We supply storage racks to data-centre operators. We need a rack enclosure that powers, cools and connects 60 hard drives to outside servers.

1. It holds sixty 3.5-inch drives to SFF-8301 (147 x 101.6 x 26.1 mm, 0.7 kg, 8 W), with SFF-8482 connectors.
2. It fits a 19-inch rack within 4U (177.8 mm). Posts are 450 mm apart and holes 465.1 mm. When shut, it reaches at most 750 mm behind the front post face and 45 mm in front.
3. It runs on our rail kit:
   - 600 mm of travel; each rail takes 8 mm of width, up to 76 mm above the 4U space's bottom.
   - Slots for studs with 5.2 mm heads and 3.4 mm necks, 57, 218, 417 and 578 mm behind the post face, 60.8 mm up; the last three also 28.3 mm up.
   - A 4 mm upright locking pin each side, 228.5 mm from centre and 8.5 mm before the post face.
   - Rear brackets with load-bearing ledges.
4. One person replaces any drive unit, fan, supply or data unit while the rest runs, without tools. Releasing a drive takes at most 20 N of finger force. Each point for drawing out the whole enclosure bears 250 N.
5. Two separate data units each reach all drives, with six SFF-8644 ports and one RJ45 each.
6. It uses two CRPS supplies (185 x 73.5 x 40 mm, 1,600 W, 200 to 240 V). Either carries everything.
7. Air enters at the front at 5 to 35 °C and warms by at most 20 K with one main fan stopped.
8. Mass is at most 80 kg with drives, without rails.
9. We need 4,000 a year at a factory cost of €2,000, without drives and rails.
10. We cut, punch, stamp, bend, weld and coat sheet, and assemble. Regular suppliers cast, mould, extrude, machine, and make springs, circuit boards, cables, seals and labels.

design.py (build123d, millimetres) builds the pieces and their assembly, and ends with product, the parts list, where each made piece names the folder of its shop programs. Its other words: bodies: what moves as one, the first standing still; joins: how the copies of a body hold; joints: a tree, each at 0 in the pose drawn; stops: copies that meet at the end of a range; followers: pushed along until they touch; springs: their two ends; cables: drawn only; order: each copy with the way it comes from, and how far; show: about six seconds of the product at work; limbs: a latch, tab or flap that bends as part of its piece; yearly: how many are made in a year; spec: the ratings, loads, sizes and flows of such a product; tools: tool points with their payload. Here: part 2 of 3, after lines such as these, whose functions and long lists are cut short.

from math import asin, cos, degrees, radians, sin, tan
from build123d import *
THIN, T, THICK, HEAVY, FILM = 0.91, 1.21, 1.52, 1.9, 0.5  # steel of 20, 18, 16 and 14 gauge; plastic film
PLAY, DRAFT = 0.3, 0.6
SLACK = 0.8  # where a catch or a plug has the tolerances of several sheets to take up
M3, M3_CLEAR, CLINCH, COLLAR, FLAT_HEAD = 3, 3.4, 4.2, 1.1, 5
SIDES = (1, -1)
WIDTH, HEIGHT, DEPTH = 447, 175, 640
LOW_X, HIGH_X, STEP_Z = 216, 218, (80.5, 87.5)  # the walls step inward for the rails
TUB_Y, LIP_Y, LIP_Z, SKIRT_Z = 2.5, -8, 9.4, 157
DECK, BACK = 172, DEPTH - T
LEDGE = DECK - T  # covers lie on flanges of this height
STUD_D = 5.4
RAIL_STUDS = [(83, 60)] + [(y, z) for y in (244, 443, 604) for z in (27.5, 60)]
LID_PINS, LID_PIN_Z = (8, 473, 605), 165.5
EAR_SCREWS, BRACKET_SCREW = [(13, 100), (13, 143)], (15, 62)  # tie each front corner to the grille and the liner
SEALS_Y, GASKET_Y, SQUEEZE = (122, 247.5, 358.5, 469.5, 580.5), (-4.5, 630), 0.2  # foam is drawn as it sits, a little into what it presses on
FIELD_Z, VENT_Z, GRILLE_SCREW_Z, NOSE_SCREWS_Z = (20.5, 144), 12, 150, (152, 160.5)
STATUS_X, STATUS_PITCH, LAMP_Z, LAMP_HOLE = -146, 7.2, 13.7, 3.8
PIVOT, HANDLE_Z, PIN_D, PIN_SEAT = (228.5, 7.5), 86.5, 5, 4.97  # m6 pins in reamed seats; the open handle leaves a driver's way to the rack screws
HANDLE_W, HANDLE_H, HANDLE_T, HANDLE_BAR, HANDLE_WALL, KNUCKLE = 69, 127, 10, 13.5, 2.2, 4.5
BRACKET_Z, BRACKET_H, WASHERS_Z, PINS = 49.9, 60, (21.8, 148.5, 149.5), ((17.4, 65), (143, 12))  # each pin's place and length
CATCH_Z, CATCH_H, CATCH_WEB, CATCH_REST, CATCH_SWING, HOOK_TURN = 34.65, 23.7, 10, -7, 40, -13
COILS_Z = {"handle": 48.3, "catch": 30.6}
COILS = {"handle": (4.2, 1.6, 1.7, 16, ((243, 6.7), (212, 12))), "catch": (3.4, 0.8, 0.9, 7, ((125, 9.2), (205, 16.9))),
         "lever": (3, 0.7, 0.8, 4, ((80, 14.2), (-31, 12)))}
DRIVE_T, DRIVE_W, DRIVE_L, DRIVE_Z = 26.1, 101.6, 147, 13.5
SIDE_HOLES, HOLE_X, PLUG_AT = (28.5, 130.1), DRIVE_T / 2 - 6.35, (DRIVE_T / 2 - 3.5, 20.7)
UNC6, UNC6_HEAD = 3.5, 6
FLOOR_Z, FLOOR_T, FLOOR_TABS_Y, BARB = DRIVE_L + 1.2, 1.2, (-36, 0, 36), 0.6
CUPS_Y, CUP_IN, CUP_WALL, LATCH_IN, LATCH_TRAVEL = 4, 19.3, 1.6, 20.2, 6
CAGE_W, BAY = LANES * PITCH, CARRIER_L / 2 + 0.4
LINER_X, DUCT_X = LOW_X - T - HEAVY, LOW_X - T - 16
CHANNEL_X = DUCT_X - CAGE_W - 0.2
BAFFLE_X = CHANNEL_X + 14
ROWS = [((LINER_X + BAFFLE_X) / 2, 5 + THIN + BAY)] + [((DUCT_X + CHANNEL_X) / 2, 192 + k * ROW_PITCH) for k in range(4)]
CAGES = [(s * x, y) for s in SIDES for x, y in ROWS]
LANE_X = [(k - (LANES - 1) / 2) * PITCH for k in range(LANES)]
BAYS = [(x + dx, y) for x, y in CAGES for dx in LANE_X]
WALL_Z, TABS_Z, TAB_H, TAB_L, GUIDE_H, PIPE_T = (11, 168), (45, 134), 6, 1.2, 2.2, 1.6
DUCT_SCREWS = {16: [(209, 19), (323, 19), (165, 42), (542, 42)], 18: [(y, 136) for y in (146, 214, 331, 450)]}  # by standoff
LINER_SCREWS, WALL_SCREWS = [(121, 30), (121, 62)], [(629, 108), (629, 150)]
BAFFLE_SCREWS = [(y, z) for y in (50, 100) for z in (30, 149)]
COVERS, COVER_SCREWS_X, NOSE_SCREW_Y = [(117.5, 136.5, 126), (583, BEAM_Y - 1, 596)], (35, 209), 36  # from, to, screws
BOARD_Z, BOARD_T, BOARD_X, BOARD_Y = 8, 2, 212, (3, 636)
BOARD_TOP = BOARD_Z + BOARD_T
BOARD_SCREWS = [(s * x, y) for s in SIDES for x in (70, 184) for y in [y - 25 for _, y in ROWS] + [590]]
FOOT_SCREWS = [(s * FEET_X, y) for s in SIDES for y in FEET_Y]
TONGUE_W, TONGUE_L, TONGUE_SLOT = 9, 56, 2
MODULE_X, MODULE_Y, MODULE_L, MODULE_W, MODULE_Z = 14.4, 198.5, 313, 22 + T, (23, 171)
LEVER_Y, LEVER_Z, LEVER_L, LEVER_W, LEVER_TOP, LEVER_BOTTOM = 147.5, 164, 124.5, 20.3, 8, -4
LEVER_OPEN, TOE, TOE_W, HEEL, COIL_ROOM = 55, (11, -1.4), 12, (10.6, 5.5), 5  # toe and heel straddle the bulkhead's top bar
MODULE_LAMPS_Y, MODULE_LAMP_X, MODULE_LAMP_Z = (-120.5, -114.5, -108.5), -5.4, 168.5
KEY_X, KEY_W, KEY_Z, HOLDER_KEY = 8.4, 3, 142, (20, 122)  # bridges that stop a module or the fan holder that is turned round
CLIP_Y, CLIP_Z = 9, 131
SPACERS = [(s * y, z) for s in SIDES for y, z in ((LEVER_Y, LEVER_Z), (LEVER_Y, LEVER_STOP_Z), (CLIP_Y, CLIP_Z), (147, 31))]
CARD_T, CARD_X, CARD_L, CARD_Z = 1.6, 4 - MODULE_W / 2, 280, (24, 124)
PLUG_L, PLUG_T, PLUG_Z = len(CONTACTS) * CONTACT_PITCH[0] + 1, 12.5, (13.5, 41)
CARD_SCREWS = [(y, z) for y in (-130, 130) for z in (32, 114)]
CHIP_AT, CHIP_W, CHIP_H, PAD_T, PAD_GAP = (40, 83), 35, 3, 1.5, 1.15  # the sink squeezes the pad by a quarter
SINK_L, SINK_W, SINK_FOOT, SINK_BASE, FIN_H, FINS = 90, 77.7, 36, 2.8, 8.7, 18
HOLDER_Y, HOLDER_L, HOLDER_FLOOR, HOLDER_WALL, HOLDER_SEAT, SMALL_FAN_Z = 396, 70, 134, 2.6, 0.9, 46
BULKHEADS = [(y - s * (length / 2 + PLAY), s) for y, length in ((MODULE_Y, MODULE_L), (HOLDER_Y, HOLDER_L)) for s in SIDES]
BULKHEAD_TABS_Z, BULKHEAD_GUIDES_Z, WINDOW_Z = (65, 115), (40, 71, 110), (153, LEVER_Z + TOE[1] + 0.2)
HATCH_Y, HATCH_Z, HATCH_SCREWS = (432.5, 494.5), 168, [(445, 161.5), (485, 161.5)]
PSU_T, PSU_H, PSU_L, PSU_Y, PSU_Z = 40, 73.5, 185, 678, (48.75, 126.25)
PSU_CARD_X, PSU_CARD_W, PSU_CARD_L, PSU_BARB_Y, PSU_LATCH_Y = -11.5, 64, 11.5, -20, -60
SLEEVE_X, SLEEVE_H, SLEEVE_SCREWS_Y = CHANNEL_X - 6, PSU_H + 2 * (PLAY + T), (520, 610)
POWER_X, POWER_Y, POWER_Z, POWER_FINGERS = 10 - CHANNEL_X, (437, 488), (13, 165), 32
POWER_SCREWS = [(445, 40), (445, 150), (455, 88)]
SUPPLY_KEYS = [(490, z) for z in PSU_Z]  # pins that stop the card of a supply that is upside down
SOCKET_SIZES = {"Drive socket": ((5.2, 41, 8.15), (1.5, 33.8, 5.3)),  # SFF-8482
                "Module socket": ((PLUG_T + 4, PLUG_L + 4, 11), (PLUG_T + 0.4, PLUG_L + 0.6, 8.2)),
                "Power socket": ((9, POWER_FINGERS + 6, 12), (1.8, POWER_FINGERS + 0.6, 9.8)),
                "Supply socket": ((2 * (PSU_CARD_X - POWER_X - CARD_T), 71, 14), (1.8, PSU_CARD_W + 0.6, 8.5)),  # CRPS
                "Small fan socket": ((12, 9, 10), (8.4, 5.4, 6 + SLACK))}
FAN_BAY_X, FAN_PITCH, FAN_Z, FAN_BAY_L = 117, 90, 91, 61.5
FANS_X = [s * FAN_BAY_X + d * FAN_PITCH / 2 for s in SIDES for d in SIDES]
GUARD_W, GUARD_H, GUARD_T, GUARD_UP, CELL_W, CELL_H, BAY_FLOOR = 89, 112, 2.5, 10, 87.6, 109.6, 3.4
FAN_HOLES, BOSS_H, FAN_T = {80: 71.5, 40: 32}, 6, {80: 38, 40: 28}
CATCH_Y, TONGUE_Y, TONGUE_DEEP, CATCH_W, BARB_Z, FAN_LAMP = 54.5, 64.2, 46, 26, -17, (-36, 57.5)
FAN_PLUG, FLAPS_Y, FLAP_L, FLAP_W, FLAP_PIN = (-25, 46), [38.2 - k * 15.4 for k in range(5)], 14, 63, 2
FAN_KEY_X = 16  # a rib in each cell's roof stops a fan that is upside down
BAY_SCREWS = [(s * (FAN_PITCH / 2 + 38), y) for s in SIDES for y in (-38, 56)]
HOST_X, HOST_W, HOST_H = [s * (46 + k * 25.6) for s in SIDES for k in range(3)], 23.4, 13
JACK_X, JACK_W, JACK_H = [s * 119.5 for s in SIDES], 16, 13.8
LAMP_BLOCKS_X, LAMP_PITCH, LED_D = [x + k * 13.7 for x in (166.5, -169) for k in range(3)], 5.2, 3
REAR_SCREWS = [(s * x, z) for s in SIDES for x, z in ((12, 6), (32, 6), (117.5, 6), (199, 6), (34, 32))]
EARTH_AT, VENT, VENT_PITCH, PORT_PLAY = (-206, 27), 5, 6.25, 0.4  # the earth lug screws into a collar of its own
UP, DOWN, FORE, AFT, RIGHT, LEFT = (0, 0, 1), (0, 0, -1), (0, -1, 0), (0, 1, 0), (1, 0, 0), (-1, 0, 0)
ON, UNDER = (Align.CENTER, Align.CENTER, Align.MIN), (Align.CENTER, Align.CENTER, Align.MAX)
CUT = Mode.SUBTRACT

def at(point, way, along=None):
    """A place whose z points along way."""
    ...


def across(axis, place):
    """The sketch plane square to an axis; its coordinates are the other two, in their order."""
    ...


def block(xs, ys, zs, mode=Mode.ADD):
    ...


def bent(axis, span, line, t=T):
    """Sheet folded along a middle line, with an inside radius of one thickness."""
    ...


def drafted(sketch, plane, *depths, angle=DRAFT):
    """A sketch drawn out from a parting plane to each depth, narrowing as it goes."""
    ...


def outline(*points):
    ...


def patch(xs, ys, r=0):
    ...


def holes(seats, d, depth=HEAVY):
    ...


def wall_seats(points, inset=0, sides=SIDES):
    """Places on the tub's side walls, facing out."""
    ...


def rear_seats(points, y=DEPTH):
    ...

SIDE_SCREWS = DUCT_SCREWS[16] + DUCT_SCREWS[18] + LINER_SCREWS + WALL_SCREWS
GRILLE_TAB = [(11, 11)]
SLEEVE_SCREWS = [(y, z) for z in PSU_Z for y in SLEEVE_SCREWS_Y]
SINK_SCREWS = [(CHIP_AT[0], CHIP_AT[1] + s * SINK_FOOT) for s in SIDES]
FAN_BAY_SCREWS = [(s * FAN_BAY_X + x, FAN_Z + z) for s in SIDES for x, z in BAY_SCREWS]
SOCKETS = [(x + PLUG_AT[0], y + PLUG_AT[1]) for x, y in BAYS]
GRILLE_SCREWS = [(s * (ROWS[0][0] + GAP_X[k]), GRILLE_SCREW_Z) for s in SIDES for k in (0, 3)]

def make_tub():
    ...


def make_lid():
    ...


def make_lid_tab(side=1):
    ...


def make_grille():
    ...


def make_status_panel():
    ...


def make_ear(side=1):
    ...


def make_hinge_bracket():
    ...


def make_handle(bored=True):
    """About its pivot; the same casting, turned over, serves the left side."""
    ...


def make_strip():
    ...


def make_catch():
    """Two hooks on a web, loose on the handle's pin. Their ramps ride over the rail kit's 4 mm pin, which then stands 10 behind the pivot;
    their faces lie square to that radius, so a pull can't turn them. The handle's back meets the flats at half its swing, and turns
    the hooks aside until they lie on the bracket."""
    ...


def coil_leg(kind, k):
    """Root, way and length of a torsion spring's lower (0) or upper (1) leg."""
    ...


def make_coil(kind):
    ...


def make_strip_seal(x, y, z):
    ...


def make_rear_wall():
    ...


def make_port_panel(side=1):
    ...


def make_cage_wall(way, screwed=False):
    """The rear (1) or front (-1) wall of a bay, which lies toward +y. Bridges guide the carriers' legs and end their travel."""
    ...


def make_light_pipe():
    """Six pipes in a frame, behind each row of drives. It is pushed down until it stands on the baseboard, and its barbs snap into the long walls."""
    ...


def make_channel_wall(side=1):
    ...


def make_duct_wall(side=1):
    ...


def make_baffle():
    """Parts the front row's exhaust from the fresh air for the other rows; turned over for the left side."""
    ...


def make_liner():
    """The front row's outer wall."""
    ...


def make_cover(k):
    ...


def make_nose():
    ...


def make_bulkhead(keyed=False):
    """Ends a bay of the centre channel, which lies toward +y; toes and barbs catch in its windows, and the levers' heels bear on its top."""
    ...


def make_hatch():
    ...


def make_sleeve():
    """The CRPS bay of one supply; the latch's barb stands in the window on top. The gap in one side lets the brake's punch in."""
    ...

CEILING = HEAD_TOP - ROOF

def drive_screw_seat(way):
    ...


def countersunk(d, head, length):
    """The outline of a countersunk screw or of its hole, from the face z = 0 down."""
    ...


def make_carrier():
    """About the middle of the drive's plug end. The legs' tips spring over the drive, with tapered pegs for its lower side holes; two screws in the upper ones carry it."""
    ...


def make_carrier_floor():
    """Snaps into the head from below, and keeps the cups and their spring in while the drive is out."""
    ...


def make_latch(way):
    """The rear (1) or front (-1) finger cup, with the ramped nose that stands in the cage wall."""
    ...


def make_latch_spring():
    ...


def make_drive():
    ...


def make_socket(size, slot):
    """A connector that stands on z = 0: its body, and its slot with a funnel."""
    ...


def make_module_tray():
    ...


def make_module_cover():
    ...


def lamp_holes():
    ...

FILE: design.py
def make_lever(lamps=False):
    """About its pivot. The toe at +y draws the module home under the bulkhead's top bar, the heel lifts it out on that bar, and the tongue lies under the clip."""
    with BuildSketch() as shape:
        with BuildLine():
            nose = CenterArc((0, 0), LEVER_TOP, 0, degrees(asin(HEEL[1] / LEVER_TOP)))
            Polyline(nose @ 0, (LEVER_TOP, LEVER_BOTTOM), (-LEVER_L, LEVER_BOTTOM), (-LEVER_L, 0), (-LEVER_L - 4.5, 0), (-LEVER_L - 4.5, 2.6),
                     (-LEVER_L, 2.6), (-LEVER_L, LEVER_TOP), (HEEL[0] - 1.6, LEVER_TOP), (HEEL[0], HEEL[1] + 0.8), HEEL, nose @ 1)
        make_face()
        Circle(CLINCH / 2 + 0.1, mode=CUT)
        add([patch((y - 3.5, y + 3.5), (LEVER_TOP - 0.8, LEVER_TOP + 1)) for y in (-7, 11 - LEVER_L)], mode=CUT)
    with BuildSketch() as pockets:
        add(patch((2 - LEVER_L, -4.5), (LEVER_BOTTOM + 2, LEVER_TOP - 2.2), 1))
        SlotArc(Edge.make_circle(5.1, start_angle=5, end_angle=105), 1.8)
    with BuildSketch() as rooms:  # for the spring, and for the card's tongue with the lamps
        Circle(6.1)
        add([patch((-8, 0), (LEVER_BOTTOM - 1, 5.2)), patch((0, 6.1), (LEVER_BOTTOM - 1, 0))])
        if lamps:
            add(patch((-LEVER_Y - MODULE_LAMPS_Y[0] + 6, -LEVER_Y - MODULE_LAMPS_Y[-1] - 6), (LEVER_BOTTOM - 1, 0)))
    with BuildPart() as lever:
        add(drafted(shape.sketch, Plane.YZ, LEVER_W / 2, -LEVER_W / 2))
        add(drafted(patch((LEVER_TOP - 1, TOE[0]), (LEVER_BOTTOM, TOE[1])), Plane.YZ, TOE_W / 2, -TOE_W / 2))
        add([drafted(face, across("x", s * LEVER_W / 2), s * (1 - LEVER_W / 2)) for s in SIDES for face in pockets.faces()], mode=CUT)
        add([drafted(face, across("x", LEVER_W / 2), -COIL_ROOM - (face.center().X < -10)) for face in rooms.faces()], mode=CUT)
        if lamps:
            add(lamp_holes(), mode=CUT)
    return lever.part

def make_clip():
    """Two springy legs with finger pads; their barbs hold the levers down."""
    leg, barb = LEVER_Y - LEVER_L - 5, LEVER_Z + 3.2
    with BuildSketch() as shape:
        add(outline((0, CLIP_Z + 2.4), (leg, CLIP_Z + 2.4), (leg, barb), (leg + 2.3, barb), (leg + 2.3, barb + 0.8), (leg, DECK - 0.6),
                    (5, DECK - 0.6), (5, DECK - 2.6), (leg - 2, DECK - 2.6), (leg - 2, CLIP_Z + 4.6), (0, CLIP_Z + 4.6)))
        add([patch((y, y + 1.5), (DECK - 1, DECK)) for y in (6, 10, 14)])
        with Locations((CLIP_Y, CLIP_Z)):
            Circle(4.2)
            Circle(CLINCH / 2 + 0.05, mode=CUT)
        mirror(about=Plane.YZ)
    return drafted(shape.sketch, Plane.YZ, LEVER_W / 2, -LEVER_W / 2)


def make_module_board():
    """Its x is the module's y, its y the height."""
    with BuildPart() as board:
        with BuildSketch() as shape:
            add([patch((-CARD_L / 2, CARD_L / 2), CARD_Z), patch((MODULE_LAMPS_Y[0] - 3, MODULE_LAMPS_Y[-1] + 3), (CARD_Z[1], MODULE_LAMP_Z))])
            fillet(shape.vertices(), 1)
            with Locations(*CARD_SCREWS, *SINK_SCREWS):
                Circle(1.6, mode=CUT)
        extrude(amount=CARD_T)
    return board.part


def make_module_plug():
    """A right-angle backplane receptacle on the card's face; it mates over the last 3 mm."""
    with BuildPart() as plug:
        block((-PLUG_L / 2, PLUG_L / 2), PLUG_Z, (0, PLUG_T))
        chamfer(plug.edges().group_by(Axis.Y)[0], 0.6)
    return plug.part


def sink_section():
    base = CHIP_H + PAD_GAP
    with BuildSketch() as section:
        add(patch((-SINK_W / 2, SINK_W / 2), (base, base + SINK_BASE)))
        add([patch((s * (SINK_FOOT - 3.5), s * SINK_W / 2), (0, base)) for s in SIDES])
        with Locations((0, base + SINK_BASE + FIN_H / 2)), GridLocations((SINK_W - 1.2) / (FINS - 1), 0, FINS, 1):
            Rectangle(1.2, FIN_H)
    return section.sketch


def make_sink():
    with BuildPart() as sink:
        extrude(Plane.YZ * sink_section(), SINK_L / 2, both=True)
        holes([at((0, s * SINK_FOOT, 0), DOWN) for s in SIDES], M3, CHIP_H + PAD_GAP + SINK_BASE)
    return sink.part


def make_tile(w, h):
    with BuildPart() as tile:
        Box(w, w, h, align=ON)
    return tile.part


def make_holder():
    """Carries the I/O fan. Its two end walls are springs with barbs; the tabs on them are pinched. Its web stands on the feet of the channel walls."""
    end, floor, wall, half = HOLDER_L / 2, HOLDER_FLOOR, HOLDER_WALL, CHANNEL_X - T - PLAY
    with BuildSketch() as shape:
        add(outline((0, DECK), (8, DECK), (8, floor + wall), (end - wall, floor + wall), (end - wall, 163), (24, 163), (24, DECK),
                    (24 + wall, DECK), (24 + wall, 163 + wall), (end, 163 + wall), (end, floor), (0, floor), (0, floor + wall),
                    (8 - wall, floor + wall), (8 - wall, DECK - wall), (0, DECK - wall)))
        add([patch((0, 1.2), (BOARD_TOP + T - 0.14, floor)), patch((0, end - GUIDE_H), (BULKHEAD_GUIDES_Z[1], BULKHEAD_GUIDES_Z[1] + wall))])
        mirror(about=Plane.YZ)
    with BuildPart() as holder:
        add(drafted(shape.sketch, Plane.YZ, half, -half))
        for s in SIDES:
            barb = outline((s * (end - 1), 155.7), (s * (end + 1.5), 161.2), (s * (end + 1.5), WINDOW_Z[1] - SLACK), (s * (end - 1), WINDOW_Z[1] - SLACK))
            add(drafted(barb, Plane.YZ, 3.5, -3.5))
            block((s * (half - 2), s * half), (-2, 2), (BOARD_TOP, BOARD_TOP + T + 1), CUT)  # clear of the foot's bend
        block((half - GUIDE_H - 0.2, half), (HOLDER_KEY[0] - KEY_W, HOLDER_KEY[0] + KEY_W), (SMALL_FAN_Z, floor - 1), CUT)
        add(holder_seat(), mode=CUT)
    return holder.part


def holder_seat():
    """The flat seat of the 40 mm fan, with its bore and screw holes."""
    with BuildPart() as seat:
        with Locations(at((0, HOLDER_SEAT, SMALL_FAN_Z), AFT, RIGHT)):
            Box(42, 42, 2, align=ON)
            Cylinder(19, 3, align=UNDER)
            with GridLocations(FAN_HOLES[40], FAN_HOLES[40], 2, 2):
                Cylinder(2.1, 3, align=UNDER)
    return seat.part


# ---------------------------------------------------------------- fans, about the fan's axis, z to the rear

def fan_cells():
    roof = GUARD_UP + CELL_H / 2
    with BuildSketch() as cell:
        add(patch((-CELL_W / 2, CELL_W / 2), (roof - CELL_H, roof), 2))
        add(patch((FAN_KEY_X - 0.7, FAN_KEY_X + 0.7), (roof - 2, roof)), mode=CUT)
    with BuildPart() as cells:
        with Locations(*[(s * FAN_PITCH / 2, 0) for s in SIDES]):
            add(drafted(cell.sketch, across("z", FAN_BAY_L), BAY_FLOOR - FAN_BAY_L))
    return cells.part


def barb_windows():
    with BuildPart() as windows:
        for s in SIDES:
            x, z = s * FAN_PITCH / 2, FAN_BAY_L + BARB_Z
            add(drafted(patch((x - 7.4, x + 7.4), (z - 7.5, z + PLAY)), across("y", TONGUE_Y + 4), 4.5))
    return windows.part


def bay_openings():
    """In the bay's floor: air, seats for the flaps' pins, room for each socket and its flange, screw holes."""
    with BuildPart() as cell:
        add(drafted(patch((-FLAP_W / 2 - 0.5, FLAP_W / 2 + 0.5), (-39, 39.8)), Plane.XY, BAY_FLOOR))
        with Locations(*[(0, y) for y in FLAPS_Y]):
            Box(FLAP_W + 5.6, FLAP_PIN + PLAY, FLAP_PIN + 0.2, align=ON)
        with Locations(FAN_PLUG):
            add(drafted(patch((-6.5, 6.5), (-5, 5)), Plane.XY, BAY_FLOOR))
            Box(19, 10, 1.7, align=ON)
    with BuildPart() as openings:
        with Locations(*[(s * FAN_PITCH / 2, 0) for s in SIDES]):
            add(cell.part)
        with Locations(*BAY_SCREWS):
            Cone(1.8, 1.7, BAY_FLOOR, align=ON)
    return openings.part


def make_fan_bay():
    x, y = FAN_PITCH / 2 + CELL_W / 2 + 2.3, CELL_H / 2 + 2.3
    notch = across("y", GUARD_UP + y + 1) * outline((-14, FAN_BAY_L), (14, FAN_BAY_L), (9, FAN_BAY_L - 9), (-9, FAN_BAY_L - 9))
    with BuildPart() as bay:
        add(drafted(patch((-x, x), (GUARD_UP - y, GUARD_UP + y), 3.5), Plane.XY, FAN_BAY_L))
        add(drafted(patch((-x - 0.8, x + 0.8), (GUARD_UP - y - 0.8, GUARD_UP + y + 0.8), 4), Plane.XY, 12))
        add([fan_cells(), barb_windows(), bay_openings()], mode=CUT)
        for s in SIDES:
            extrude(Pos(s * FAN_PITCH / 2, 0) * notch, 5, dir=FORE, mode=CUT)
    return bay.part


def make_flap():
    """Hangs shut by its weight; the fan's draught swings it open, and backflow presses it shut."""
    with BuildPart() as flap:
        block((-FLAP_W / 2, FLAP_W / 2), (-FLAP_L, 0), (-0.6, 0.6))
        Cylinder(FLAP_PIN / 2, FLAP_W + 5, rotation=(0, 90, 0))
    return flap.part


def guard_openings():
    """Two rings and seven swept spokes; one spoke is wider, and hides the fan's strut."""
    with BuildSketch() as spoke:
        with BuildLine():
            ThreePointArc((6.5, 14), (-1.5, 28), (-4.5, 45))
        trace(line_width=2.2)
    with BuildSketch() as openings:
        Rectangle(77.5, 77.5)
        Circle(44, mode=Mode.INTERSECT)
        for r, mode in ((36.9, CUT), (34.7, Mode.ADD), (29.9, CUT), (27.7, Mode.ADD), (17.5, CUT)):
            Circle(r, mode=mode)
        with PolarLocations(0, 7):
            add(spoke.sketch, mode=CUT)
        Polygon((0, 17), (-20, 18.5), (-38, 25), (-40, 22), (-24, 15.5), (-8, 13), align=None, mode=CUT)
    return openings.sketch


def catch_room():
    """The width of the hairpin latch, narrowing to the front."""
    with BuildPart() as room:
        add(drafted(patch((-CATCH_W / 2, CATCH_W / 2), (45, 75)), Plane.XY, -TONGUE_DEEP, GUARD_T))
    return room.part

def make_fan_guard():
    """The plate's inner face is z = 0."""
    x, y, notch, turn = CELL_W / 2 - PLAY, CELL_H / 2 - PLAY, CATCH_Y, 2.2 - TONGUE_DEEP
    with BuildSketch() as skirt:
        add(patch((-x, x), (GUARD_UP - y, GUARD_UP + y), 2.5))
        add(patch((2.3 - x, x - 2.3), (GUARD_UP - y + 2.3, GUARD_UP + y - 2.3), 1), mode=CUT)
        add(patch((-CATCH_W / 2 - 3, FAN_KEY_X + 1.6), (notch, GUARD_H)), mode=CUT)
    with BuildSketch() as collar:  # lies on the fan's frame, so that no air turns back to its inlet
        RectangleRounded(80.2, 80.2, 2)
        RectangleRounded(77.8, 77.8, 1, mode=CUT)
    with BuildPart() as catch:
        hairpin = outline((notch - 2.4, 0), (notch - 1.9, -TONGUE_DEEP), (TONGUE_Y - 0.3, -TONGUE_DEEP), (TONGUE_Y, BARB_Z), (TONGUE_Y - 0.2, GUARD_T),
                          (TONGUE_Y - 1.9, GUARD_T), (TONGUE_Y - 2.4, turn), (notch + 0.5, turn), (notch, 0))
        extrude(Plane.YZ * hairpin, CATCH_W, both=True)
        add(catch_room(), mode=Mode.INTERSECT)
        barb = outline((TONGUE_Y - 1, BARB_Z), (TONGUE_Y + 1.9, BARB_Z), (TONGUE_Y + 1.85, BARB_Z - 1), (TONGUE_Y - 1, BARB_Z - 7))
        extrude(Plane.YZ * barb, 6.5, both=True)
    with BuildPart() as guard:
        with BuildSketch():
            add(patch((-GUARD_W / 2, GUARD_W / 2), (GUARD_UP - GUARD_H / 2, GUARD_UP + GUARD_H / 2), 3))
            add([guard_openings(), patch((-CATCH_W / 2 - 1, CATCH_W / 2 + 1), (notch, GUARD_H))], mode=CUT)
            with Locations(FAN_LAMP):
                Circle(LED_D / 2 + 0.05, mode=CUT)
        extrude(amount=GUARD_T)
        with BuildSketch(across("z", GUARD_T)):  # fields for labels
            add([patch((-25, 25), (41, 53)), patch((-40, -27.5), (54, 61.5))])
        extrude(amount=-0.4, mode=CUT)
        add([drafted(skirt.sketch, Plane.XY, -50), drafted(collar.sketch, Plane.XY, -BOSS_H), catch.part])
        with GridLocations(FAN_HOLES[80], FAN_HOLES[80], 2, 2):
            Cone(3.9, 4, BOSS_H, align=UNDER)
            with Locations((0, 0, -BOSS_H)):
                Cone(1.4, 1.3, BOSS_H + 1.5, align=ON, mode=CUT)
    return guard.part


def make_fan(size):
    """A hot-swap fan with its plug on the frame; it blows toward +z, from its outlet face z = 0."""
    deep, bore = FAN_T[size], size / 2 - 1.5
    with BuildPart() as fan:
        extrude(patch((-size / 2, size / 2), (-size / 2, size / 2), 3), -deep)
        Hole(bore)
        Cylinder(size * 0.25, deep, align=UNDER)
        with GridLocations(FAN_HOLES[size], FAN_HOLES[size], 2, 2):
            Hole(2.25 if size > 40 else 1.65)
        with PolarLocations(size * 0.36, 7), Locations(Location((0, 0, -deep / 2), (40, 0, 0))):
            Box(size * 0.26, 1, deep / 2)
        if size > 40:
            x, y = FAN_PLUG
            block((x - 4, x + 4), (size / 2, y), (-deep, 10 - deep))
            block((x - 4, x + 4), (y - 2.5, y + 2.5), (-deep - 11, 10 - deep))
        else:
            block((-4, 4), (-size / 2 - 12, -size / 2), (-deep / 2 - 2.5, -deep / 2 + 2.5))
    return fan.part


def make_fan_socket():
    with BuildPart() as socket:
        with Locations((0, 0, -8)):
            add(make_socket((12, 9, 20), (8.4, 5.4, 6.5)))
        Box(18, 9, 1.5, align=ON)
    return socket.part


# ---------------------------------------------------------------- power and ports

def make_supply():
    """About the middle of its rear face; inlet above, fan below. It has its own fuse, and its case earths the chassis.
    Its air comes from the centre channel; the front vents are left off."""
    with BuildPart() as supply:
        block((-PSU_T / 2, PSU_T / 2), (-PSU_L, 0), (-PSU_H / 2, PSU_H / 2))
        block((-18.5, -1.5), (PSU_LATCH_Y, 0), (PSU_H / 2 - 6, PSU_H / 2), CUT)
        block((-13, 18), (-20, 0), (5, 28), CUT)
        holes([at((0, 0, -16.5), AFT)], 37, 20)
        holes([at((10, 0, 32.5), AFT)], 4, 1)
        with Locations(at((0, 0, -16.5), AFT, RIGHT)):
            Cylinder(10.5, 20, align=UNDER)
            with PolarLocations(14.5, 4, 45):
                Box(10, 1.5, 2, align=UNDER)
            with Locations((-16, -16), (-16, 16)):
                Cylinder(3, 1.5, align=ON)
    return supply.part


def make_supply_board():
    with BuildPart() as board, Locations((PSU_CARD_X, -PSU_L - PSU_CARD_L / 2)):
        Box(CARD_T, PSU_CARD_L, PSU_CARD_W)
    return board.part


def make_supply_inlet():
    """IEC 60320 C14."""
    with BuildPart() as inlet:
        block((-13, 18), (-20, 2), (5, 28))
        with BuildSketch(across("y", 2)), Locations((2.5, 16.5)):
            Polygon((-12.125, 8.15), (-12.125, -3), (-7, -8.15), (7, -8.15), (12.125, -3), (12.125, 8.15), align=None)
        extrude(amount=17, mode=CUT)
        for x, z, length in ((-4.5, 18.5, 12), (9.5, 18.5, 12), (2.5, 14.5, 15)):
            block((x - 1, x + 1), (-15, length - 15), (z - 2, z + 2))
    return inlet.part


def make_supply_handle():
    return bent("x", (15.5, 19.5), [(0, 3), (22, 3), (22, -34), (0, -34)], 3)


def make_supply_strap():
    """The toothed strap that is drawn round the plug of the mains cord."""
    with BuildPart() as strap:
        with BuildSketch(across("z", 16.5)):
            with BuildLine():
                ThreePointArc((-16.5, 2), (-4, 23), (20, 14))
            trace(line_width=1.2)
        extrude(amount=2.5, both=True)
        block((-19.5, -13.5), (0, 5), (11, 22))
    return strap.part


def make_supply_contact():
    """The supply's own spring fingers, which earth the sleeve and close its mouth."""
    x, z = PSU_T / 2, PSU_H / 2
    with BuildPart() as contact:
        block((-x - PLAY, x + PLAY), (-12, -6), (-z - PLAY, z - 7))
        block((-x, x), (-12, -6), (-z, z), CUT)
    return contact.part


def make_supply_rotor():
    with BuildPart() as rotor:
        Cylinder(18, 8, align=UNDER)
        Hole(10.5)
        with PolarLocations(15, 5):
            Cylinder(2.5, 16, mode=CUT)
    return rotor.part


def make_supply_latch():
    top = PSU_H / 2
    with BuildPart() as latch:
        block((-18, -2), (PSU_LATCH_Y, 22), (top - 1.6, top - 0.2))
        extrude(across("x", -10) * outline((PSU_BARB_Y, top - 1), (PSU_BARB_Y, top + 1.5), (PSU_BARB_Y - 1, top + 1.5), (PSU_BARB_Y - 6.5, top - 1)), 3.5, both=True)
        extrude(across("y", 22) * patch((-18, -2), (top - 6, top - 1), 2), 1.5)
    return latch.part


def make_power_board():
    """Its x is the chassis's y, its y the height."""
    with BuildPart() as board:
        with BuildSketch() as shape:
            add(patch(POWER_Y, POWER_Z))
            add(patch((POWER_Y[0] + POWER_FINGERS, POWER_Y[0] + POWER_FINGERS + 4), (POWER_Z[0], POWER_Z[0] + 10)), mode=CUT)
            fillet(shape.vertices(), 1)
            with Locations(*POWER_SCREWS):
                Circle(1.6, mode=CUT)
        extrude(amount=CARD_T)
    return board.part


def make_baseboard():
    """Slots beside each socket leave a springy strip, which keeps one drive's shaking from the next."""
    with BuildPart() as board:
        with BuildSketch():
            add(patch((-BOARD_X, BOARD_X), BOARD_Y, 3))
            add(patch((-SLEEVE_X - 2, SLEEVE_X + 2), (HATCH_Y[1] - 2, DEPTH + 10), 2), mode=CUT)
            with Locations(*[(x + s * (TONGUE_W + TONGUE_SLOT) / 2, y) for x, y in SOCKETS for s in SIDES]):
                SlotOverall(TONGUE_L, TONGUE_SLOT, rotation=90, mode=CUT)
            with Locations(*BOARD_SCREWS, *FOOT_SCREWS):
                Circle(1.6, mode=CUT)
        extrude(amount=BOARD_T)
    return board.part


def shield_fingers(w, h):
    """Springs round a port's shield, which lie on the edge of its opening in the rear wall."""
    block((-w / 2 - PORT_PLAY, w / 2 + PORT_PLAY), (-3, -FILM - 0.2), (2, h - 2))
    block((2 - w / 2, w / 2 - 2), (-3, -FILM - 0.2), (2, h + PORT_PLAY))


def make_host_port():
    """Two mini-SAS HD ports, SFF-8644; the mouth is at y = 0."""
    with BuildPart() as port:
        block((-HOST_W / 2, HOST_W / 2), (-38, 0), (0, HOST_H))
        shield_fingers(HOST_W, HOST_H)
        for x in (-5.5, 5.5):
            block((x - 5.2, x + 5.2), (-25, 0), (0.8, HOST_H - 0.8), CUT)
            for z in (4.2, 8.8):
                block((x - 4.5, x + 4.5), (-25, -12), (z - 1.6, z + 1.6))
                block((x - 4, x + 4), (-20, -12), (z - 0.6, z + 0.6), CUT)
    return port.part


def make_jack():
    """RJ45, latch down; the mouth is at y = 0."""
    with BuildPart() as jack:
        block((-JACK_W / 2, JACK_W / 2), (-21, 0), (0, JACK_H))
        shield_fingers(JACK_W, JACK_H)
        for w, y, zs in ((11.9, 0, (4.8, 11.6)), (6.3, 0, (3.2, 4.8)), (4.06, 0, (1.6, 3.2)), (6.3, -2.4, (1.6, 3.2))):
            block((-w / 2, w / 2), (-10.8, y), zs, CUT)
    return jack.part


def make_lamp(columns, rows, pitch):
    """A right-angle indicator that shines toward +y."""
    half, low = ((columns - 1) * pitch + LAMP_PITCH) / 2 - PLAY, LAMP_Z - BOARD_TOP
    with BuildPart() as lamp:
        block((-half, half), (-6.5, 0), (0, low + (rows - 0.5) * LAMP_PITCH))
        block((-half, half), (-12, 0), (0, 1.5))
        with Locations(at((0, 0, low + (rows - 1) * LAMP_PITCH / 2), AFT, RIGHT)), GridLocations(pitch, LAMP_PITCH, columns, rows):
            Cylinder(LED_D / 2, 2.4, align=ON)
    return lamp.part


# ---------------------------------------------------------------- standard parts

def make_screw(d, length, head_d, head_h, top_d, tip_d, point):
    with BuildPart() as screw:
        with BuildSketch(Plane.XZ):
            Polygon((0, -length), (tip_d / 2, -length), (d / 2, point - length), (d / 2, 0), (head_d / 2, 0), (head_d / 2, head_h * 0.45),
                    (top_d / 2, head_h), (0, head_h), align=None)
        revolve()
        with Locations((0, 0, head_h)), PolarLocations(0, 2, 0, 180):
            Box(d * 0.9, 0.6, head_h / 2, align=UNDER, mode=CUT)
    return screw.part


def make_pan_screw(length):
    return make_screw(M3, length, 5.6, 2.4, 3.2, 2.3, 0.36)


def make_flat_screw(d=M3, head=FLAT_HEAD, length=5):
    """The small, low head that is sold for thin sheet and for drives."""
    with BuildPart() as screw:
        add(countersunk(d, head, length))
        extrude(hexagon(), -1.3, mode=CUT)
    return screw.part


def hexagon():
    with BuildSketch() as key:
        RegularPolygon(1, 6, major_radius=False)
    return key.sketch


def make_standoff(length):
    """Self-clinching; the lid's are left empty, and serve as pins."""
    with BuildPart() as standoff:
        Cylinder(CLINCH / 2, length, align=ON)
        Hole(M3 / 2)
    return standoff.part


def make_rail_stud():
    """A clinched keyhole stud; z = 0 is the wall's inner face."""
    with BuildPart() as stud:
        Cylinder(STUD_D / 2, T, align=ON)
        Cylinder(1.7, T + 1.8, align=ON)
        with Locations((0, 0, T + 1.8)):
            Cylinder(STUD_D / 2 - 0.1, 1.2, align=ON)
    return stud.part


def make_pin(length):
    with BuildPart() as pin:
        Cylinder(PIN_D / 2, length, align=ON)
        chamfer(pin.edges().filter_by(GeomType.CIRCLE), 0.5)
    return pin.part


def make_washer():
    with BuildPart() as washer:
        Cylinder(5, 1, align=ON)
        Hole(2.65)
    return washer.part


def make_led():
    with BuildPart() as led:
        Cylinder(1.9, 1, align=ON)
        Cylinder(LED_D / 2, 5.2, align=ON)
        fillet(led.edges().sort_by(Axis.Z)[-1], 1.35)
        Box(3, 0.5, 4, align=UNDER)
    return led.part


# ---------------------------------------------------------------- places

def both(x, y, z, high=0):
    """A place on the right, and the same piece turned over on the left."""
    return [Pos(x, y, z), Pos(-x, y, z + high) * Rot(0, 180, 0)]


def facing_rear(x, y, z=FAN_Z):
    return at((x, y, z), AFT, LEFT)


MODULES = [Pos(s * MODULE_X, MODULE_Y) for s in SIDES]
CARDS = [module * at((CARD_X, 0, 0), RIGHT, AFT) for module in MODULES]
POWER_CARD = at((POWER_X, 0, 0), RIGHT, AFT)
GUARD_Y, SMALL_FAN_Y = DEPTH + FAN_BAY_L, HOLDER_Y + HOLDER_SEAT + FAN_T[40] / 2
FLAPS = [(x, DEPTH + FLAP_PIN / 2 + 0.1, FAN_Z + y) for x in FANS_X for y in FLAPS_Y]
LEVERS = {s: [module * Pos(0, s * LEVER_Y, LEVER_Z) * Rot(0, 0, 90 - 90 * s) for module in MODULES] for s in SIDES}  # rear, front
COIL_PLACES = {kind: both(*PIVOT, z, coil_leg(kind, 1)[0].Z) for kind, z in COILS_Z.items()}
COIL_PLACES["lever"] = [p * at((LEVER_W / 2 - COIL_ROOM + 0.7, 0, 0), RIGHT, AFT) for s in SIDES for p in LEVERS[s]]
MODULE_SOCKETS = [(s * MODULE_X + CARD_X + CARD_T + PLUG_T / 2, MODULE_Y) for s in SIDES]
POWER_SOCKET, SUPPLY_SOCKET_Y = (POWER_X + CARD_T / 2, POWER_Y[0] + POWER_FINGERS / 2), 476
FAN_HEADERS = [(s * (ROWS[-1][0] + LANE_X[k]) - 2.5, 594) for s, k in ((1, 4), (1, 0), (-1, 0), (-1, 4))]
SPRING_Z = DRIVE_Z + (FLOOR_Z + FLOOR_T + CEILING) / 2

if __name__ == "__main__":
    flat, lamp, lamp_block = make_flat_screw(), make_lamp(3, 1, STATUS_PITCH), make_lamp(2, 2, LAMP_PITCH)
    pan4, pan5, pan6, pan8 = [make_pan_screw(length) for length in (4, 5, 6, 8)]
    standoff = {length: make_standoff(length) for length in (4, 5, 6, 8, 10, 14, 16, 18, 22)}
    front_wall, wall, rear_wall = make_cage_wall(-1, screwed=True), make_cage_wall(-1), make_cage_wall(1)
    pipe, bulkhead, sleeve, baffle, liner = make_light_pipe(), make_bulkhead(), make_sleeve(), make_baffle(), make_liner()
    carrier, drive, latch_spring, front_latch, rear_latch = make_carrier(), make_drive(), make_latch_spring(), make_latch(-1), make_latch(1)
    floor, drive_screw, plug, lamp_lever = make_carrier_floor(), make_flat_screw(UNC6, UNC6_HEAD, 6), make_module_plug(), make_lever(lamps=True)
    handle, strip, catch, bracket, coil = make_handle(), make_strip(), make_catch(), make_hinge_bracket(), {kind: make_coil(kind) for kind in COILS}
    floor_seal, lid_gasket = make_strip_seal(2 * BOARD_X, 8, BOARD_Z - T + SQUEEZE), make_strip_seal(2 * LOW_X - 4, 5, HEIGHT - T - DECK + SQUEEZE)
    side_gasket, sleeve_gasket = make_strip_seal(HEAVY, TUB_Y - T + SQUEEZE, 58), make_strip_seal(CHANNEL_X - T - SLEEVE_X + SQUEEZE, 6, 150)
    module_seal = make_strip_seal(MODULE_W - 2 * T + SQUEEZE, 10, LEVER_Z + LEVER_BOTTOM - CARD_Z[1] - 1)
    tray, module_cover, card, sink, lever, clip = make_module_tray(), make_module_cover(), make_module_board(), make_sink(), make_lever(), make_clip()
    fan_bay, guard, fan, flap, fan_socket, led = make_fan_bay(), make_fan_guard(), make_fan(80), make_flap(), make_fan_socket(), make_led()
    supply, rotor, supply_latch = make_supply(), make_supply_rotor(), make_supply_latch()
    supply_board, inlet, supply_handle, strap, contact = make_supply_board(), make_supply_inlet(), make_supply_handle(), make_supply_strap(), make_supply_contact()
    drive_socket, module_socket, power_socket, supply_socket, small_fan_socket = [make_socket(*sizes) for sizes in SOCKET_SIZES.values()]
    host, jack, stud, front_cover, rear_cover = make_host_port(), make_jack(), make_rail_stud(), make_cover(0), make_cover(1)
    chip, pad, long_pin, short_pin = make_tile(CHIP_W, CHIP_H), make_tile(CHIP_W - 2, PAD_T), make_pin(PINS[0][1]), make_pin(PINS[1][1])
    fan_screw, short_screw, washer = make_screw(3.5, 45, 6.2, 2.4, 4, 3, 0.3), make_screw(3.9, 13, 7.4, 3.24, 4.9, 0.8, 3.1), make_washer()
    bays = [Pos(x, y, DRIVE_Z) for x, y in BAYS]
    assembly = Compound(children=[
        Pos() * make_tub(),  # Tub-1
        Pos() * make_ear(1),  # Right ear-1
        Pos() * make_ear(-1),  # Left ear-1
        *[p * bracket for p in both(0, 0, BRACKET_Z)],  # Hinge bracket
        *[p * stud for p in wall_seats(RAIL_STUDS, T)],  # Rail stud

        *[Pos(x, y) * standoff[8] for x, y in BOARD_SCREWS + FOOT_SCREWS],  # Floor standoff
        *[Pos(0, y, T) * floor_seal for y in SEALS_Y],  # Floor seal
        Pos() * make_lid(),  # Lid-1
        Pos() * make_lid_tab(1),  # Lid tab-1
        Pos() * make_lid_tab(-1),  # Left lid tab-1
        *[Pos(0, y, DECK) * lid_gasket for y in GASKET_Y],  # Lid gasket
        *[at((s * WIDTH / 2, y, LID_PIN_Z), (-s, 0, 0)) * standoff[4] for s in SIDES for y in LID_PINS],  # Lid pin
        Pos() * make_grille(),  # Grille-1
        at((STATUS_X, 0, LAMP_Z), FORE, RIGHT) * make_status_panel(),  # Status panel-1
        *[p * standoff[5] for p in rear_seats(GRILLE_SCREWS, 0)],  # Grille standoff
        *[p * pan5 for p in rear_seats(GRILLE_SCREWS, ROWS[0][1] - BAY)],  # Cage screw
        *[p * flat for p in wall_seats(GRILLE_TAB, -T) + [at((0, 0, z), FORE) for z in NOSE_SCREWS_Z]],  # Grille screw
        *[p * pan6 for p in wall_seats(EAR_SCREWS, -THICK)],  # Ear screw
        *[p * pan5 for p in wall_seats([BRACKET_SCREW], -HEAVY)],  # Bracket screw
        *[Pos(s * (LINER_X + HEAVY / 2), (T + TUB_Y + SQUEEZE) / 2, 22) * side_gasket for s in SIDES],  # Side gasket
        *[p * handle for p in both(*PIVOT, HANDLE_Z)],  # Handle
        *[at((s * (PIVOT[0] + KNUCKLE - HANDLE_W + HANDLE_BAR / 2), -HANDLE_T, HANDLE_Z), FORE, RIGHT) * strip for s in SIDES],  # Touch strip
        *[p * Rot(0, 0, CATCH_REST) * catch for p in both(*PIVOT, CATCH_Z)],  # Catch
        *[p * coil["handle"] for p in COIL_PLACES["handle"]],  # Handle spring
        *[p * coil["catch"] for p in COIL_PLACES["catch"]],  # Catch spring
        *[Pos(s * PIVOT[0], PIVOT[1], PINS[0][0]) * long_pin for s in SIDES],  # Lower pin
        *[Pos(s * PIVOT[0], PIVOT[1], z) * washer for s in SIDES for z in WASHERS_Z],  # Thrust washer
        *[Pos(s * PIVOT[0], PIVOT[1], PINS[1][0]) * short_pin for s in SIDES],  # Upper pin
        Pos(0, 0, BOARD_Z) * make_baseboard(),  # Baseboard-1
        *[Pos(x, y, BOARD_TOP) * pan6 for x, y in BOARD_SCREWS],  # Board screw
        *[Pos(x, y, BOARD_TOP + T) * pan8 for x, y in FOOT_SCREWS],  # Foot screw
        *[Pos(x, y, BOARD_TOP) * drive_socket for x, y in SOCKETS],  # Drive socket
        *[Pos(x, y, BOARD_TOP) * module_socket for x, y in MODULE_SOCKETS],  # Module socket
        Pos(*POWER_SOCKET, BOARD_TOP) * power_socket,  # Power socket-1
        Pos(0, SMALL_FAN_Y, BOARD_TOP) * small_fan_socket,  # Small fan socket-1
        *[Pos(x, DEPTH + FILM, BOARD_TOP) * host for x in HOST_X],  # Host port
        *[Pos(x, DEPTH + FILM, BOARD_TOP) * jack for x in JACK_X],  # Management jack
        *[Pos(x, BACK - 0.1, BOARD_TOP) * lamp_block for x in LAMP_BLOCKS_X],  # Port lamp
        *[Pos(s * STATUS_X, T + 0.1 if s > 0 else BACK - 0.1, BOARD_TOP) * Rot(0, 0, 90 + 90 * s) * lamp for s in SIDES],  # Status lamp
        Pos() * make_channel_wall(1),  # Right channel wall-1
        Pos() * make_channel_wall(-1),  # Left channel wall-1
        Pos() * make_duct_wall(1),  # Right duct wall-1
        Pos() * make_duct_wall(-1),  # Left duct wall-1
        *[p * baffle for p in both(0, 0, 0, sum(WALL_Z))],  # Baffle
        *[Pos(s * (LINER_X + HEAVY / 2), 0) * liner for s in SIDES],  # Liner
        *[at((s * (LOW_X - T), y, z), (-s, 0, 0)) * standoff[4] for s in SIDES for y, z in LINER_SCREWS],  # Liner standoff
        *[Pos(s * ROWS[0][0], ROWS[0][1] - BAY) * front_wall for s in SIDES],  # Front cage wall
        *[Pos(x, y - BAY) * wall for x, y in CAGES if y > ROWS[0][1]],  # Cage wall
        *[Pos(s * ROWS[0][0], ROWS[0][1] + BAY) * Rot(0, 0, 180) * rear_wall for s in SIDES],  # First rear wall
        *[Pos(x, y + BAY) * Rot(0, 0, 180) * rear_wall for x, y in CAGES if y > ROWS[0][1]],  # Rear cage wall
        *[Pos(x, y + BAY + THIN + 0.04) * pipe for x, y in CAGES],  # Light pipe
        Pos(0, BULKHEADS[0][0]) * make_bulkhead(keyed=True),  # Front bulkhead-1
        *[Pos(0, y) * Rot(0, 0, 90 - 90 * s) * bulkhead for y, s in BULKHEADS[1:]],  # Bulkhead
        Pos() * make_hatch(),  # Channel cover-1
        *[at((s * CHANNEL_X, y, z), (s, 0, 0)) * flat for s in SIDES for y, z in HATCH_SCREWS],  # Channel screw
        *[at((s * DUCT_X, y, z), (s, 0, 0)) * standoff[16] for s in SIDES for y, z in DUCT_SCREWS[16]],  # Lower duct standoff
        *[at((s * DUCT_X, y, z), (s, 0, 0)) * standoff[18] for s in SIDES for y, z in DUCT_SCREWS[18]],  # Upper duct standoff
        *[at((s * BAFFLE_X, y, z), (-s, 0, 0)) * standoff[14] for s in SIDES for y, z in BAFFLE_SCREWS],  # Baffle standoff
        *[at((s * (CHANNEL_X - T), y, z), (-s, 0, 0)) * flat for s in SIDES for y, z in BAFFLE_SCREWS],  # Baffle screw
        *[p * flat for p in wall_seats(SIDE_SCREWS)],  # Side screw
        Pos() * make_nose(),  # Nose-1
        *[at((0, T, z), AFT) * standoff[4] for z in NOSE_SCREWS_Z],  # Nose standoff
        *[Pos(s * sum(COVER_SCREWS_X) / 2, 0) * front_cover for s in SIDES],  # Front cover
        *[Pos(s * sum(COVER_SCREWS_X) / 2, 0) * rear_cover for s in SIDES],  # Rear cover
        *[Pos(s * x, y, DECK) * flat for s in SIDES for x in COVER_SCREWS_X for _, _, y in COVERS],  # Cover screw
        *[Pos(s * COVER_SCREWS_X[0], NOSE_SCREW_Y, LEDGE + THICK) * flat for s in SIDES],  # Nose screw
        Pos() * make_rear_wall(),  # Rear wall-1
        *[p * pan4 for p in rear_seats(REAR_SCREWS)],  # Rear screw
        at((0, DEPTH + FILM, 0), FORE, RIGHT) * make_port_panel(1),  # Right port panel-1
        at((0, DEPTH + FILM, 0), FORE, RIGHT) * make_port_panel(-1),  # Left port panel-1
        *[Pos(0, 0, z) * sleeve for z in PSU_Z],  # Supply sleeve
        *[at((-CHANNEL_X, y, z), RIGHT) * standoff[6] for y, z in SLEEVE_SCREWS],  # Sleeve standoff
        *[at((T - SLEEVE_X, y, z), RIGHT) * flat for y, z in SLEEVE_SCREWS],  # Sleeve screw
        *[Pos(s * (CHANNEL_X - T + SLEEVE_X - SQUEEZE) / 2, BACK - 6, 12.5) * sleeve_gasket for s in SIDES],  # Sleeve gasket
        *[at((CHANNEL_X, y, z), LEFT) * standoff[18] for y, z in SUPPLY_KEYS],  # Supply key
        POWER_CARD * make_power_board(),  # Power board-1
        *[at((-CHANNEL_X, y, z), RIGHT) * standoff[10] for y, z in POWER_SCREWS],  # Power standoff
        *[POWER_CARD * Pos(y, z, CARD_T) * pan6 for y, z in POWER_SCREWS],  # Power screw
        *[at((PSU_CARD_X, SUPPLY_SOCKET_Y, z), AFT, RIGHT) * supply_socket for z in PSU_Z],  # Supply socket
        *[Pos(0, PSU_Y, z) * supply for z in PSU_Z],  # Power supply
        *[Pos(0, PSU_Y, z) * supply_board for z in PSU_Z],  # Supply board
        *[Pos(0, PSU_Y, z) * inlet for z in PSU_Z],  # Supply inlet
        *[Pos(0, PSU_Y, z) * supply_handle for z in PSU_Z],  # Supply handle
        *[Pos(0, PSU_Y, z) * strap for z in PSU_Z],  # Supply strap
        *[Pos(0, PSU_Y, z) * contact for z in PSU_Z],  # Supply contact
        *[at((0, PSU_Y - 3, z - 16.5), AFT) * rotor for z in PSU_Z],  # Supply rotor
        *[Pos(0, PSU_Y, z) * supply_latch for z in PSU_Z],  # Supply latch
        *[facing_rear(s * FAN_BAY_X, DEPTH) * fan_bay for s in SIDES],  # Fan bay
        *[p * pan6 for p in rear_seats(FAN_BAY_SCREWS, DEPTH + BAY_FLOOR)],  # Bay screw
        *[facing_rear(*p) * flap for p in FLAPS],  # Backflow flap
        *[facing_rear(x, DEPTH) * Pos(*FAN_PLUG) * fan_socket for x in FANS_X],  # Fan socket
        *[facing_rear(x, GUARD_Y) * guard for x in FANS_X],  # Fan guard
        *[facing_rear(x, GUARD_Y - BOSS_H) * fan for x in FANS_X],  # Fan
        *[facing_rear(x, GUARD_Y) * Pos(*FAN_LAMP, -1) * led for x in FANS_X],  # Fan lamp
        *[at((x, GUARD_Y - BOSS_H - FAN_T[80], FAN_Z), FORE) * p * fan_screw for x in FANS_X for p in GridLocations(FAN_HOLES[80], FAN_HOLES[80], 2, 2)],  # Fan screw
        Pos(0, HOLDER_Y) * make_holder(),  # Fan holder-1
        facing_rear(0, SMALL_FAN_Y + FAN_T[40] / 2, SMALL_FAN_Z) * make_fan(40),  # Small fan-1
        *[at((0, HOLDER_Y - 1.05, SMALL_FAN_Z), FORE) * p * short_screw for p in GridLocations(FAN_HOLES[40], FAN_HOLES[40], 2, 2)],  # Small fan screw
        *[m * tray for m in MODULES],  # Module tray
        *[m * module_cover for m in MODULES],  # Module cover
        *[m * at((-MODULE_W / 2, y, z), RIGHT) * standoff[22] for m in MODULES for y, z in SPACERS],  # Module spacer
        *[m * at((MODULE_W / 2, y, z), RIGHT) * flat for m in MODULES for y, z in SPACERS],  # Module screw
        *[m * at((-MODULE_W / 2, y, z), RIGHT) * standoff[4] for m in MODULES for y, z in CARD_SCREWS],  # Card standoff
        *[c * card for c in CARDS],  # Expander board
        *[c * Pos(0, 0, CARD_T) * plug for c in CARDS],  # Module plug
        *[m * Pos(SQUEEZE / 2, 60, CARD_Z[1] + 0.5) * module_seal for m in MODULES],  # Module seal
        *[c * Pos(*p, CARD_T) * pan5 for c in CARDS for p in CARD_SCREWS],  # Card screw
        *[c * Pos(*CHIP_AT, CARD_T) * chip for c in CARDS],  # Expander chip
        *[c * Pos(*CHIP_AT, CARD_T + CHIP_H) * pad for c in CARDS],  # Thermal pad
        *[c * Pos(*CHIP_AT, CARD_T) * sink for c in CARDS],  # Heat sink
        *[c * at((*p, 0), DOWN) * pan6 for c in CARDS for p in SINK_SCREWS],  # Sink screw
        *[p * lever for p in LEVERS[1]],  # Module lever
        *[p * lamp_lever for p in LEVERS[-1]],  # Lamp lever
        *[p * coil["lever"] for p in COIL_PLACES["lever"]],  # Lever spring
        *[m * clip for m in MODULES],  # Lever clip
        *[p * carrier for p in bays],  # Carrier
        *[p * front_latch for p in bays],  # Front latch
        *[p * rear_latch for p in bays],  # Rear latch
        *[at((x, y + CUPS_Y - LATCH_IN, SPRING_Z), AFT) * latch_spring for x, y in BAYS],  # Latch spring
        *[p * floor for p in bays],  # Carrier floor
        *[p * drive for p in bays],  # Drive
        *[p * drive_screw_seat(s) * drive_screw for p in bays for s in SIDES],  # Drive screw
    ])


# ---------------------------------------------------------------- product

def some(name, first, last=None):
    return [f"{name}-{n}" for n in range(first, (last or first) + 1)]


def share(name, count, k):
    """The copies of the unit k (from 0), of which each has count."""
    return some(name, k * count + 1, (k + 1) * count)


def joined(copies, other, how):
    return [[copy, other, how] for copy in copies]


def put(copies, way=None, travel=30):
    return {"put": copies, "from": way, "travel": travel} if way else {"put": copies}


def group(name, *steps):
    return {"group": name, "steps": list(steps)}


def made(material, finish, *names, folder=None):
    return {name: {"folder": folder or name.lower().replace(" ", "_"), "material": material, "finish": finish} for name in names}


def bought(what, *names, **more):
    return {name: {"bought": what, **more} for name in names}


STEEL, PLASTIC, ORANGE, BLACK, HAND = "galvanised steel DX51D", "PC-ABS V0", "#f06a20 plastic", "#232325 plastic", ("Right", "Left")
FLAT_SCREW = {"material": "steel", "grams": 0.3, "threads": [{"male": True, "d": M3, "pitch": 0.5, "from": [0, 0, -1], "to": [0, 0, -5]}]}
SUPPLY, PART = "CRPS power supply 1600 W 230 V to 12 V with its own fan and latch", {"finish": BLACK, "material": "plastic"}
FOAM = {"finish": "grey rubber", "material": "foam"}
OPEN, PINCH = {"lid": BACK - 40}, 2.5  # in the rack the lid is screwed fast by its tabs, and the chassis rolls out from under it on rails
SWAPPED = (40,)
# What lifts out is held by hand only on its way; at home, its latches, barbs or levers lock it, and the clip locks the levers

pieces = {
    **made(STEEL, "zinc steel", "Tub", "Lid", "Lid tab", "Left lid tab", "Right ear", "Left ear", "Hinge bracket", "Catch", "Rear wall", "Right channel wall",
           "Left channel wall", "Right duct wall", "Left duct wall", "Cage wall", "Rear cage wall", "Bulkhead", "Front bulkhead",
           "Channel cover", "Nose", "Front cover", "Rear cover", "Supply sleeve", "Module tray", "Module cover"),
    **made(STEEL, "#232325 paint", "Front cage wall", "First rear wall", "Baffle", "Liner"),
    **made("steel DC01", "#2b2b2d paint", "Grille"),
    **made("aluminium A380", "#2b2b2d paint", "Handle"),
    **made("aluminium 6063-T6", "aluminium", "Heat sink"),
    **made("spring steel", "steel", "Handle spring", "Catch spring", "Lever spring", "Latch spring"),
    **made(PLASTIC, BLACK, "Carrier", "Carrier floor", "Fan bay", "Backflow flap", "Status panel"),
    **made(PLASTIC, ORANGE, "Fan guard", "Fan holder", "Lever clip"),
    **made("PA6 V0", ORANGE, "Front latch", "Rear latch"),
    **made("PA6-GF30 V0", BLACK, "Module lever", "Lamp lever"),
    **made("PC V0", "clear", "Light pipe"),
    **made("PC", ORANGE, "Touch strip"),
    **made("PC", BLACK, "Right port panel", "Left port panel"),
    **made("silicone", "grey rubber", "Thermal pad"),
    **made("FR4", "green", "Baseboard", "Power board", "Expander board"),
    **bought("countersunk chassis screw M3x5, head 5", "Side screw", "Baffle screw", "Cover screw", "Nose screw", "Sleeve screw", "Module screw",
             "Channel screw", finish="zinc steel", **FLAT_SCREW),
    **bought("countersunk chassis screw M3x5, head 5", "Grille screw", finish="blackened steel", **FLAT_SCREW),
    **bought("ISO7045 M3x4", "Rear screw"),  # all M3 screws come with a locking patch
    **bought("ISO7045 M3x5", "Cage screw", "Card screw", "Bracket screw"),
    **bought("ISO7045 M3x6", "Board screw", "Power screw", "Bay screw", "Sink screw", "Ear screw"),
    **bought("ISO7045 M3x8", "Foot screw"),
    **bought("thread-forming pan screw for plastics 3.5x45, blunt", "Fan screw", finish="zinc steel", material="steel", grams=3,
             threads=[{"male": True, "d": 3.5, "pitch": -1.57, "from": [0, 0, 0], "to": [0, 0, -45]}]),

    **bought("countersunk drive screw 6-32 x 6, head 6", "Drive screw", finish="blackened steel", material="steel", grams=0.5,
             threads=[{"male": True, "d": UNC6, "pitch": 0.794, "from": [0, 0, -1.25], "to": [0, 0, -6]}]),
    **bought("self-adhesive V0 foam strip 8 x 10", "Floor seal", grams=3, **FOAM),
    **bought("self-adhesive V0 foam strip 10 x 28", "Module seal", grams=1, **FOAM),
    **bought("self-adhesive EMI gasket, conductive fabric over foam, 5 x 3", "Lid gasket", grams=2, **FOAM),
    **bought("self-adhesive EMI gasket, conductive fabric over foam, 2 x 2", "Side gasket", grams=0.1, **FOAM),
    **bought("self-adhesive EMI gasket, conductive fabric over foam, 6 x 7", "Sleeve gasket", grams=1, **FOAM),
    **bought("TAPPING 3.9x13", "Small fan screw"),
    **{name: {"bought": f"STANDOFF M3x{length}"} for name, length in (
        ("Card standoff", 4), ("Lid pin", 4), ("Liner standoff", 4), ("Nose standoff", 4), ("Grille standoff", 5), ("Sleeve standoff", 6), ("Floor standoff", 8),
        ("Power standoff", 10), ("Baffle standoff", 14), ("Lower duct standoff", 16), ("Upper duct standoff", 18), ("Supply key", 18), ("Module spacer", 22))},
    **bought("ISO2338 5x65", "Lower pin"),
    **bought("ISO2338 5x12", "Upper pin"),
    **bought("ISO7089 M5", "Thrust washer"),
    **bought("LED 3", "Fan lamp"),
    **bought("self-clinching keyhole stud 5.4", "Rail stud", finish="stainless steel", material="stainless steel", grams=0.6),
    **bought("hard drive 3.5 SATA 14 TB 8 W", "Drive", finish="#2a2a2c paint", material="aluminium", grams=690,
             threads=[{"male": False, "d": UNC6, "pitch": 0.794, "from": [HOLE_X, s * DRIVE_W / 2, SIDE_HOLES[1]], "to": [HOLE_X, s * (DRIVE_W / 2 - 5), SIDE_HOLES[1]]} for s in SIDES]),
    **bought("SFF-8482 vertical drive socket, 29 contacts", "Drive socket", grams=3, **PART),
    **bought("vertical backplane header, 3 pairs x 64 columns at 2.0, 576 contacts", "Module socket", grams=30, **PART),
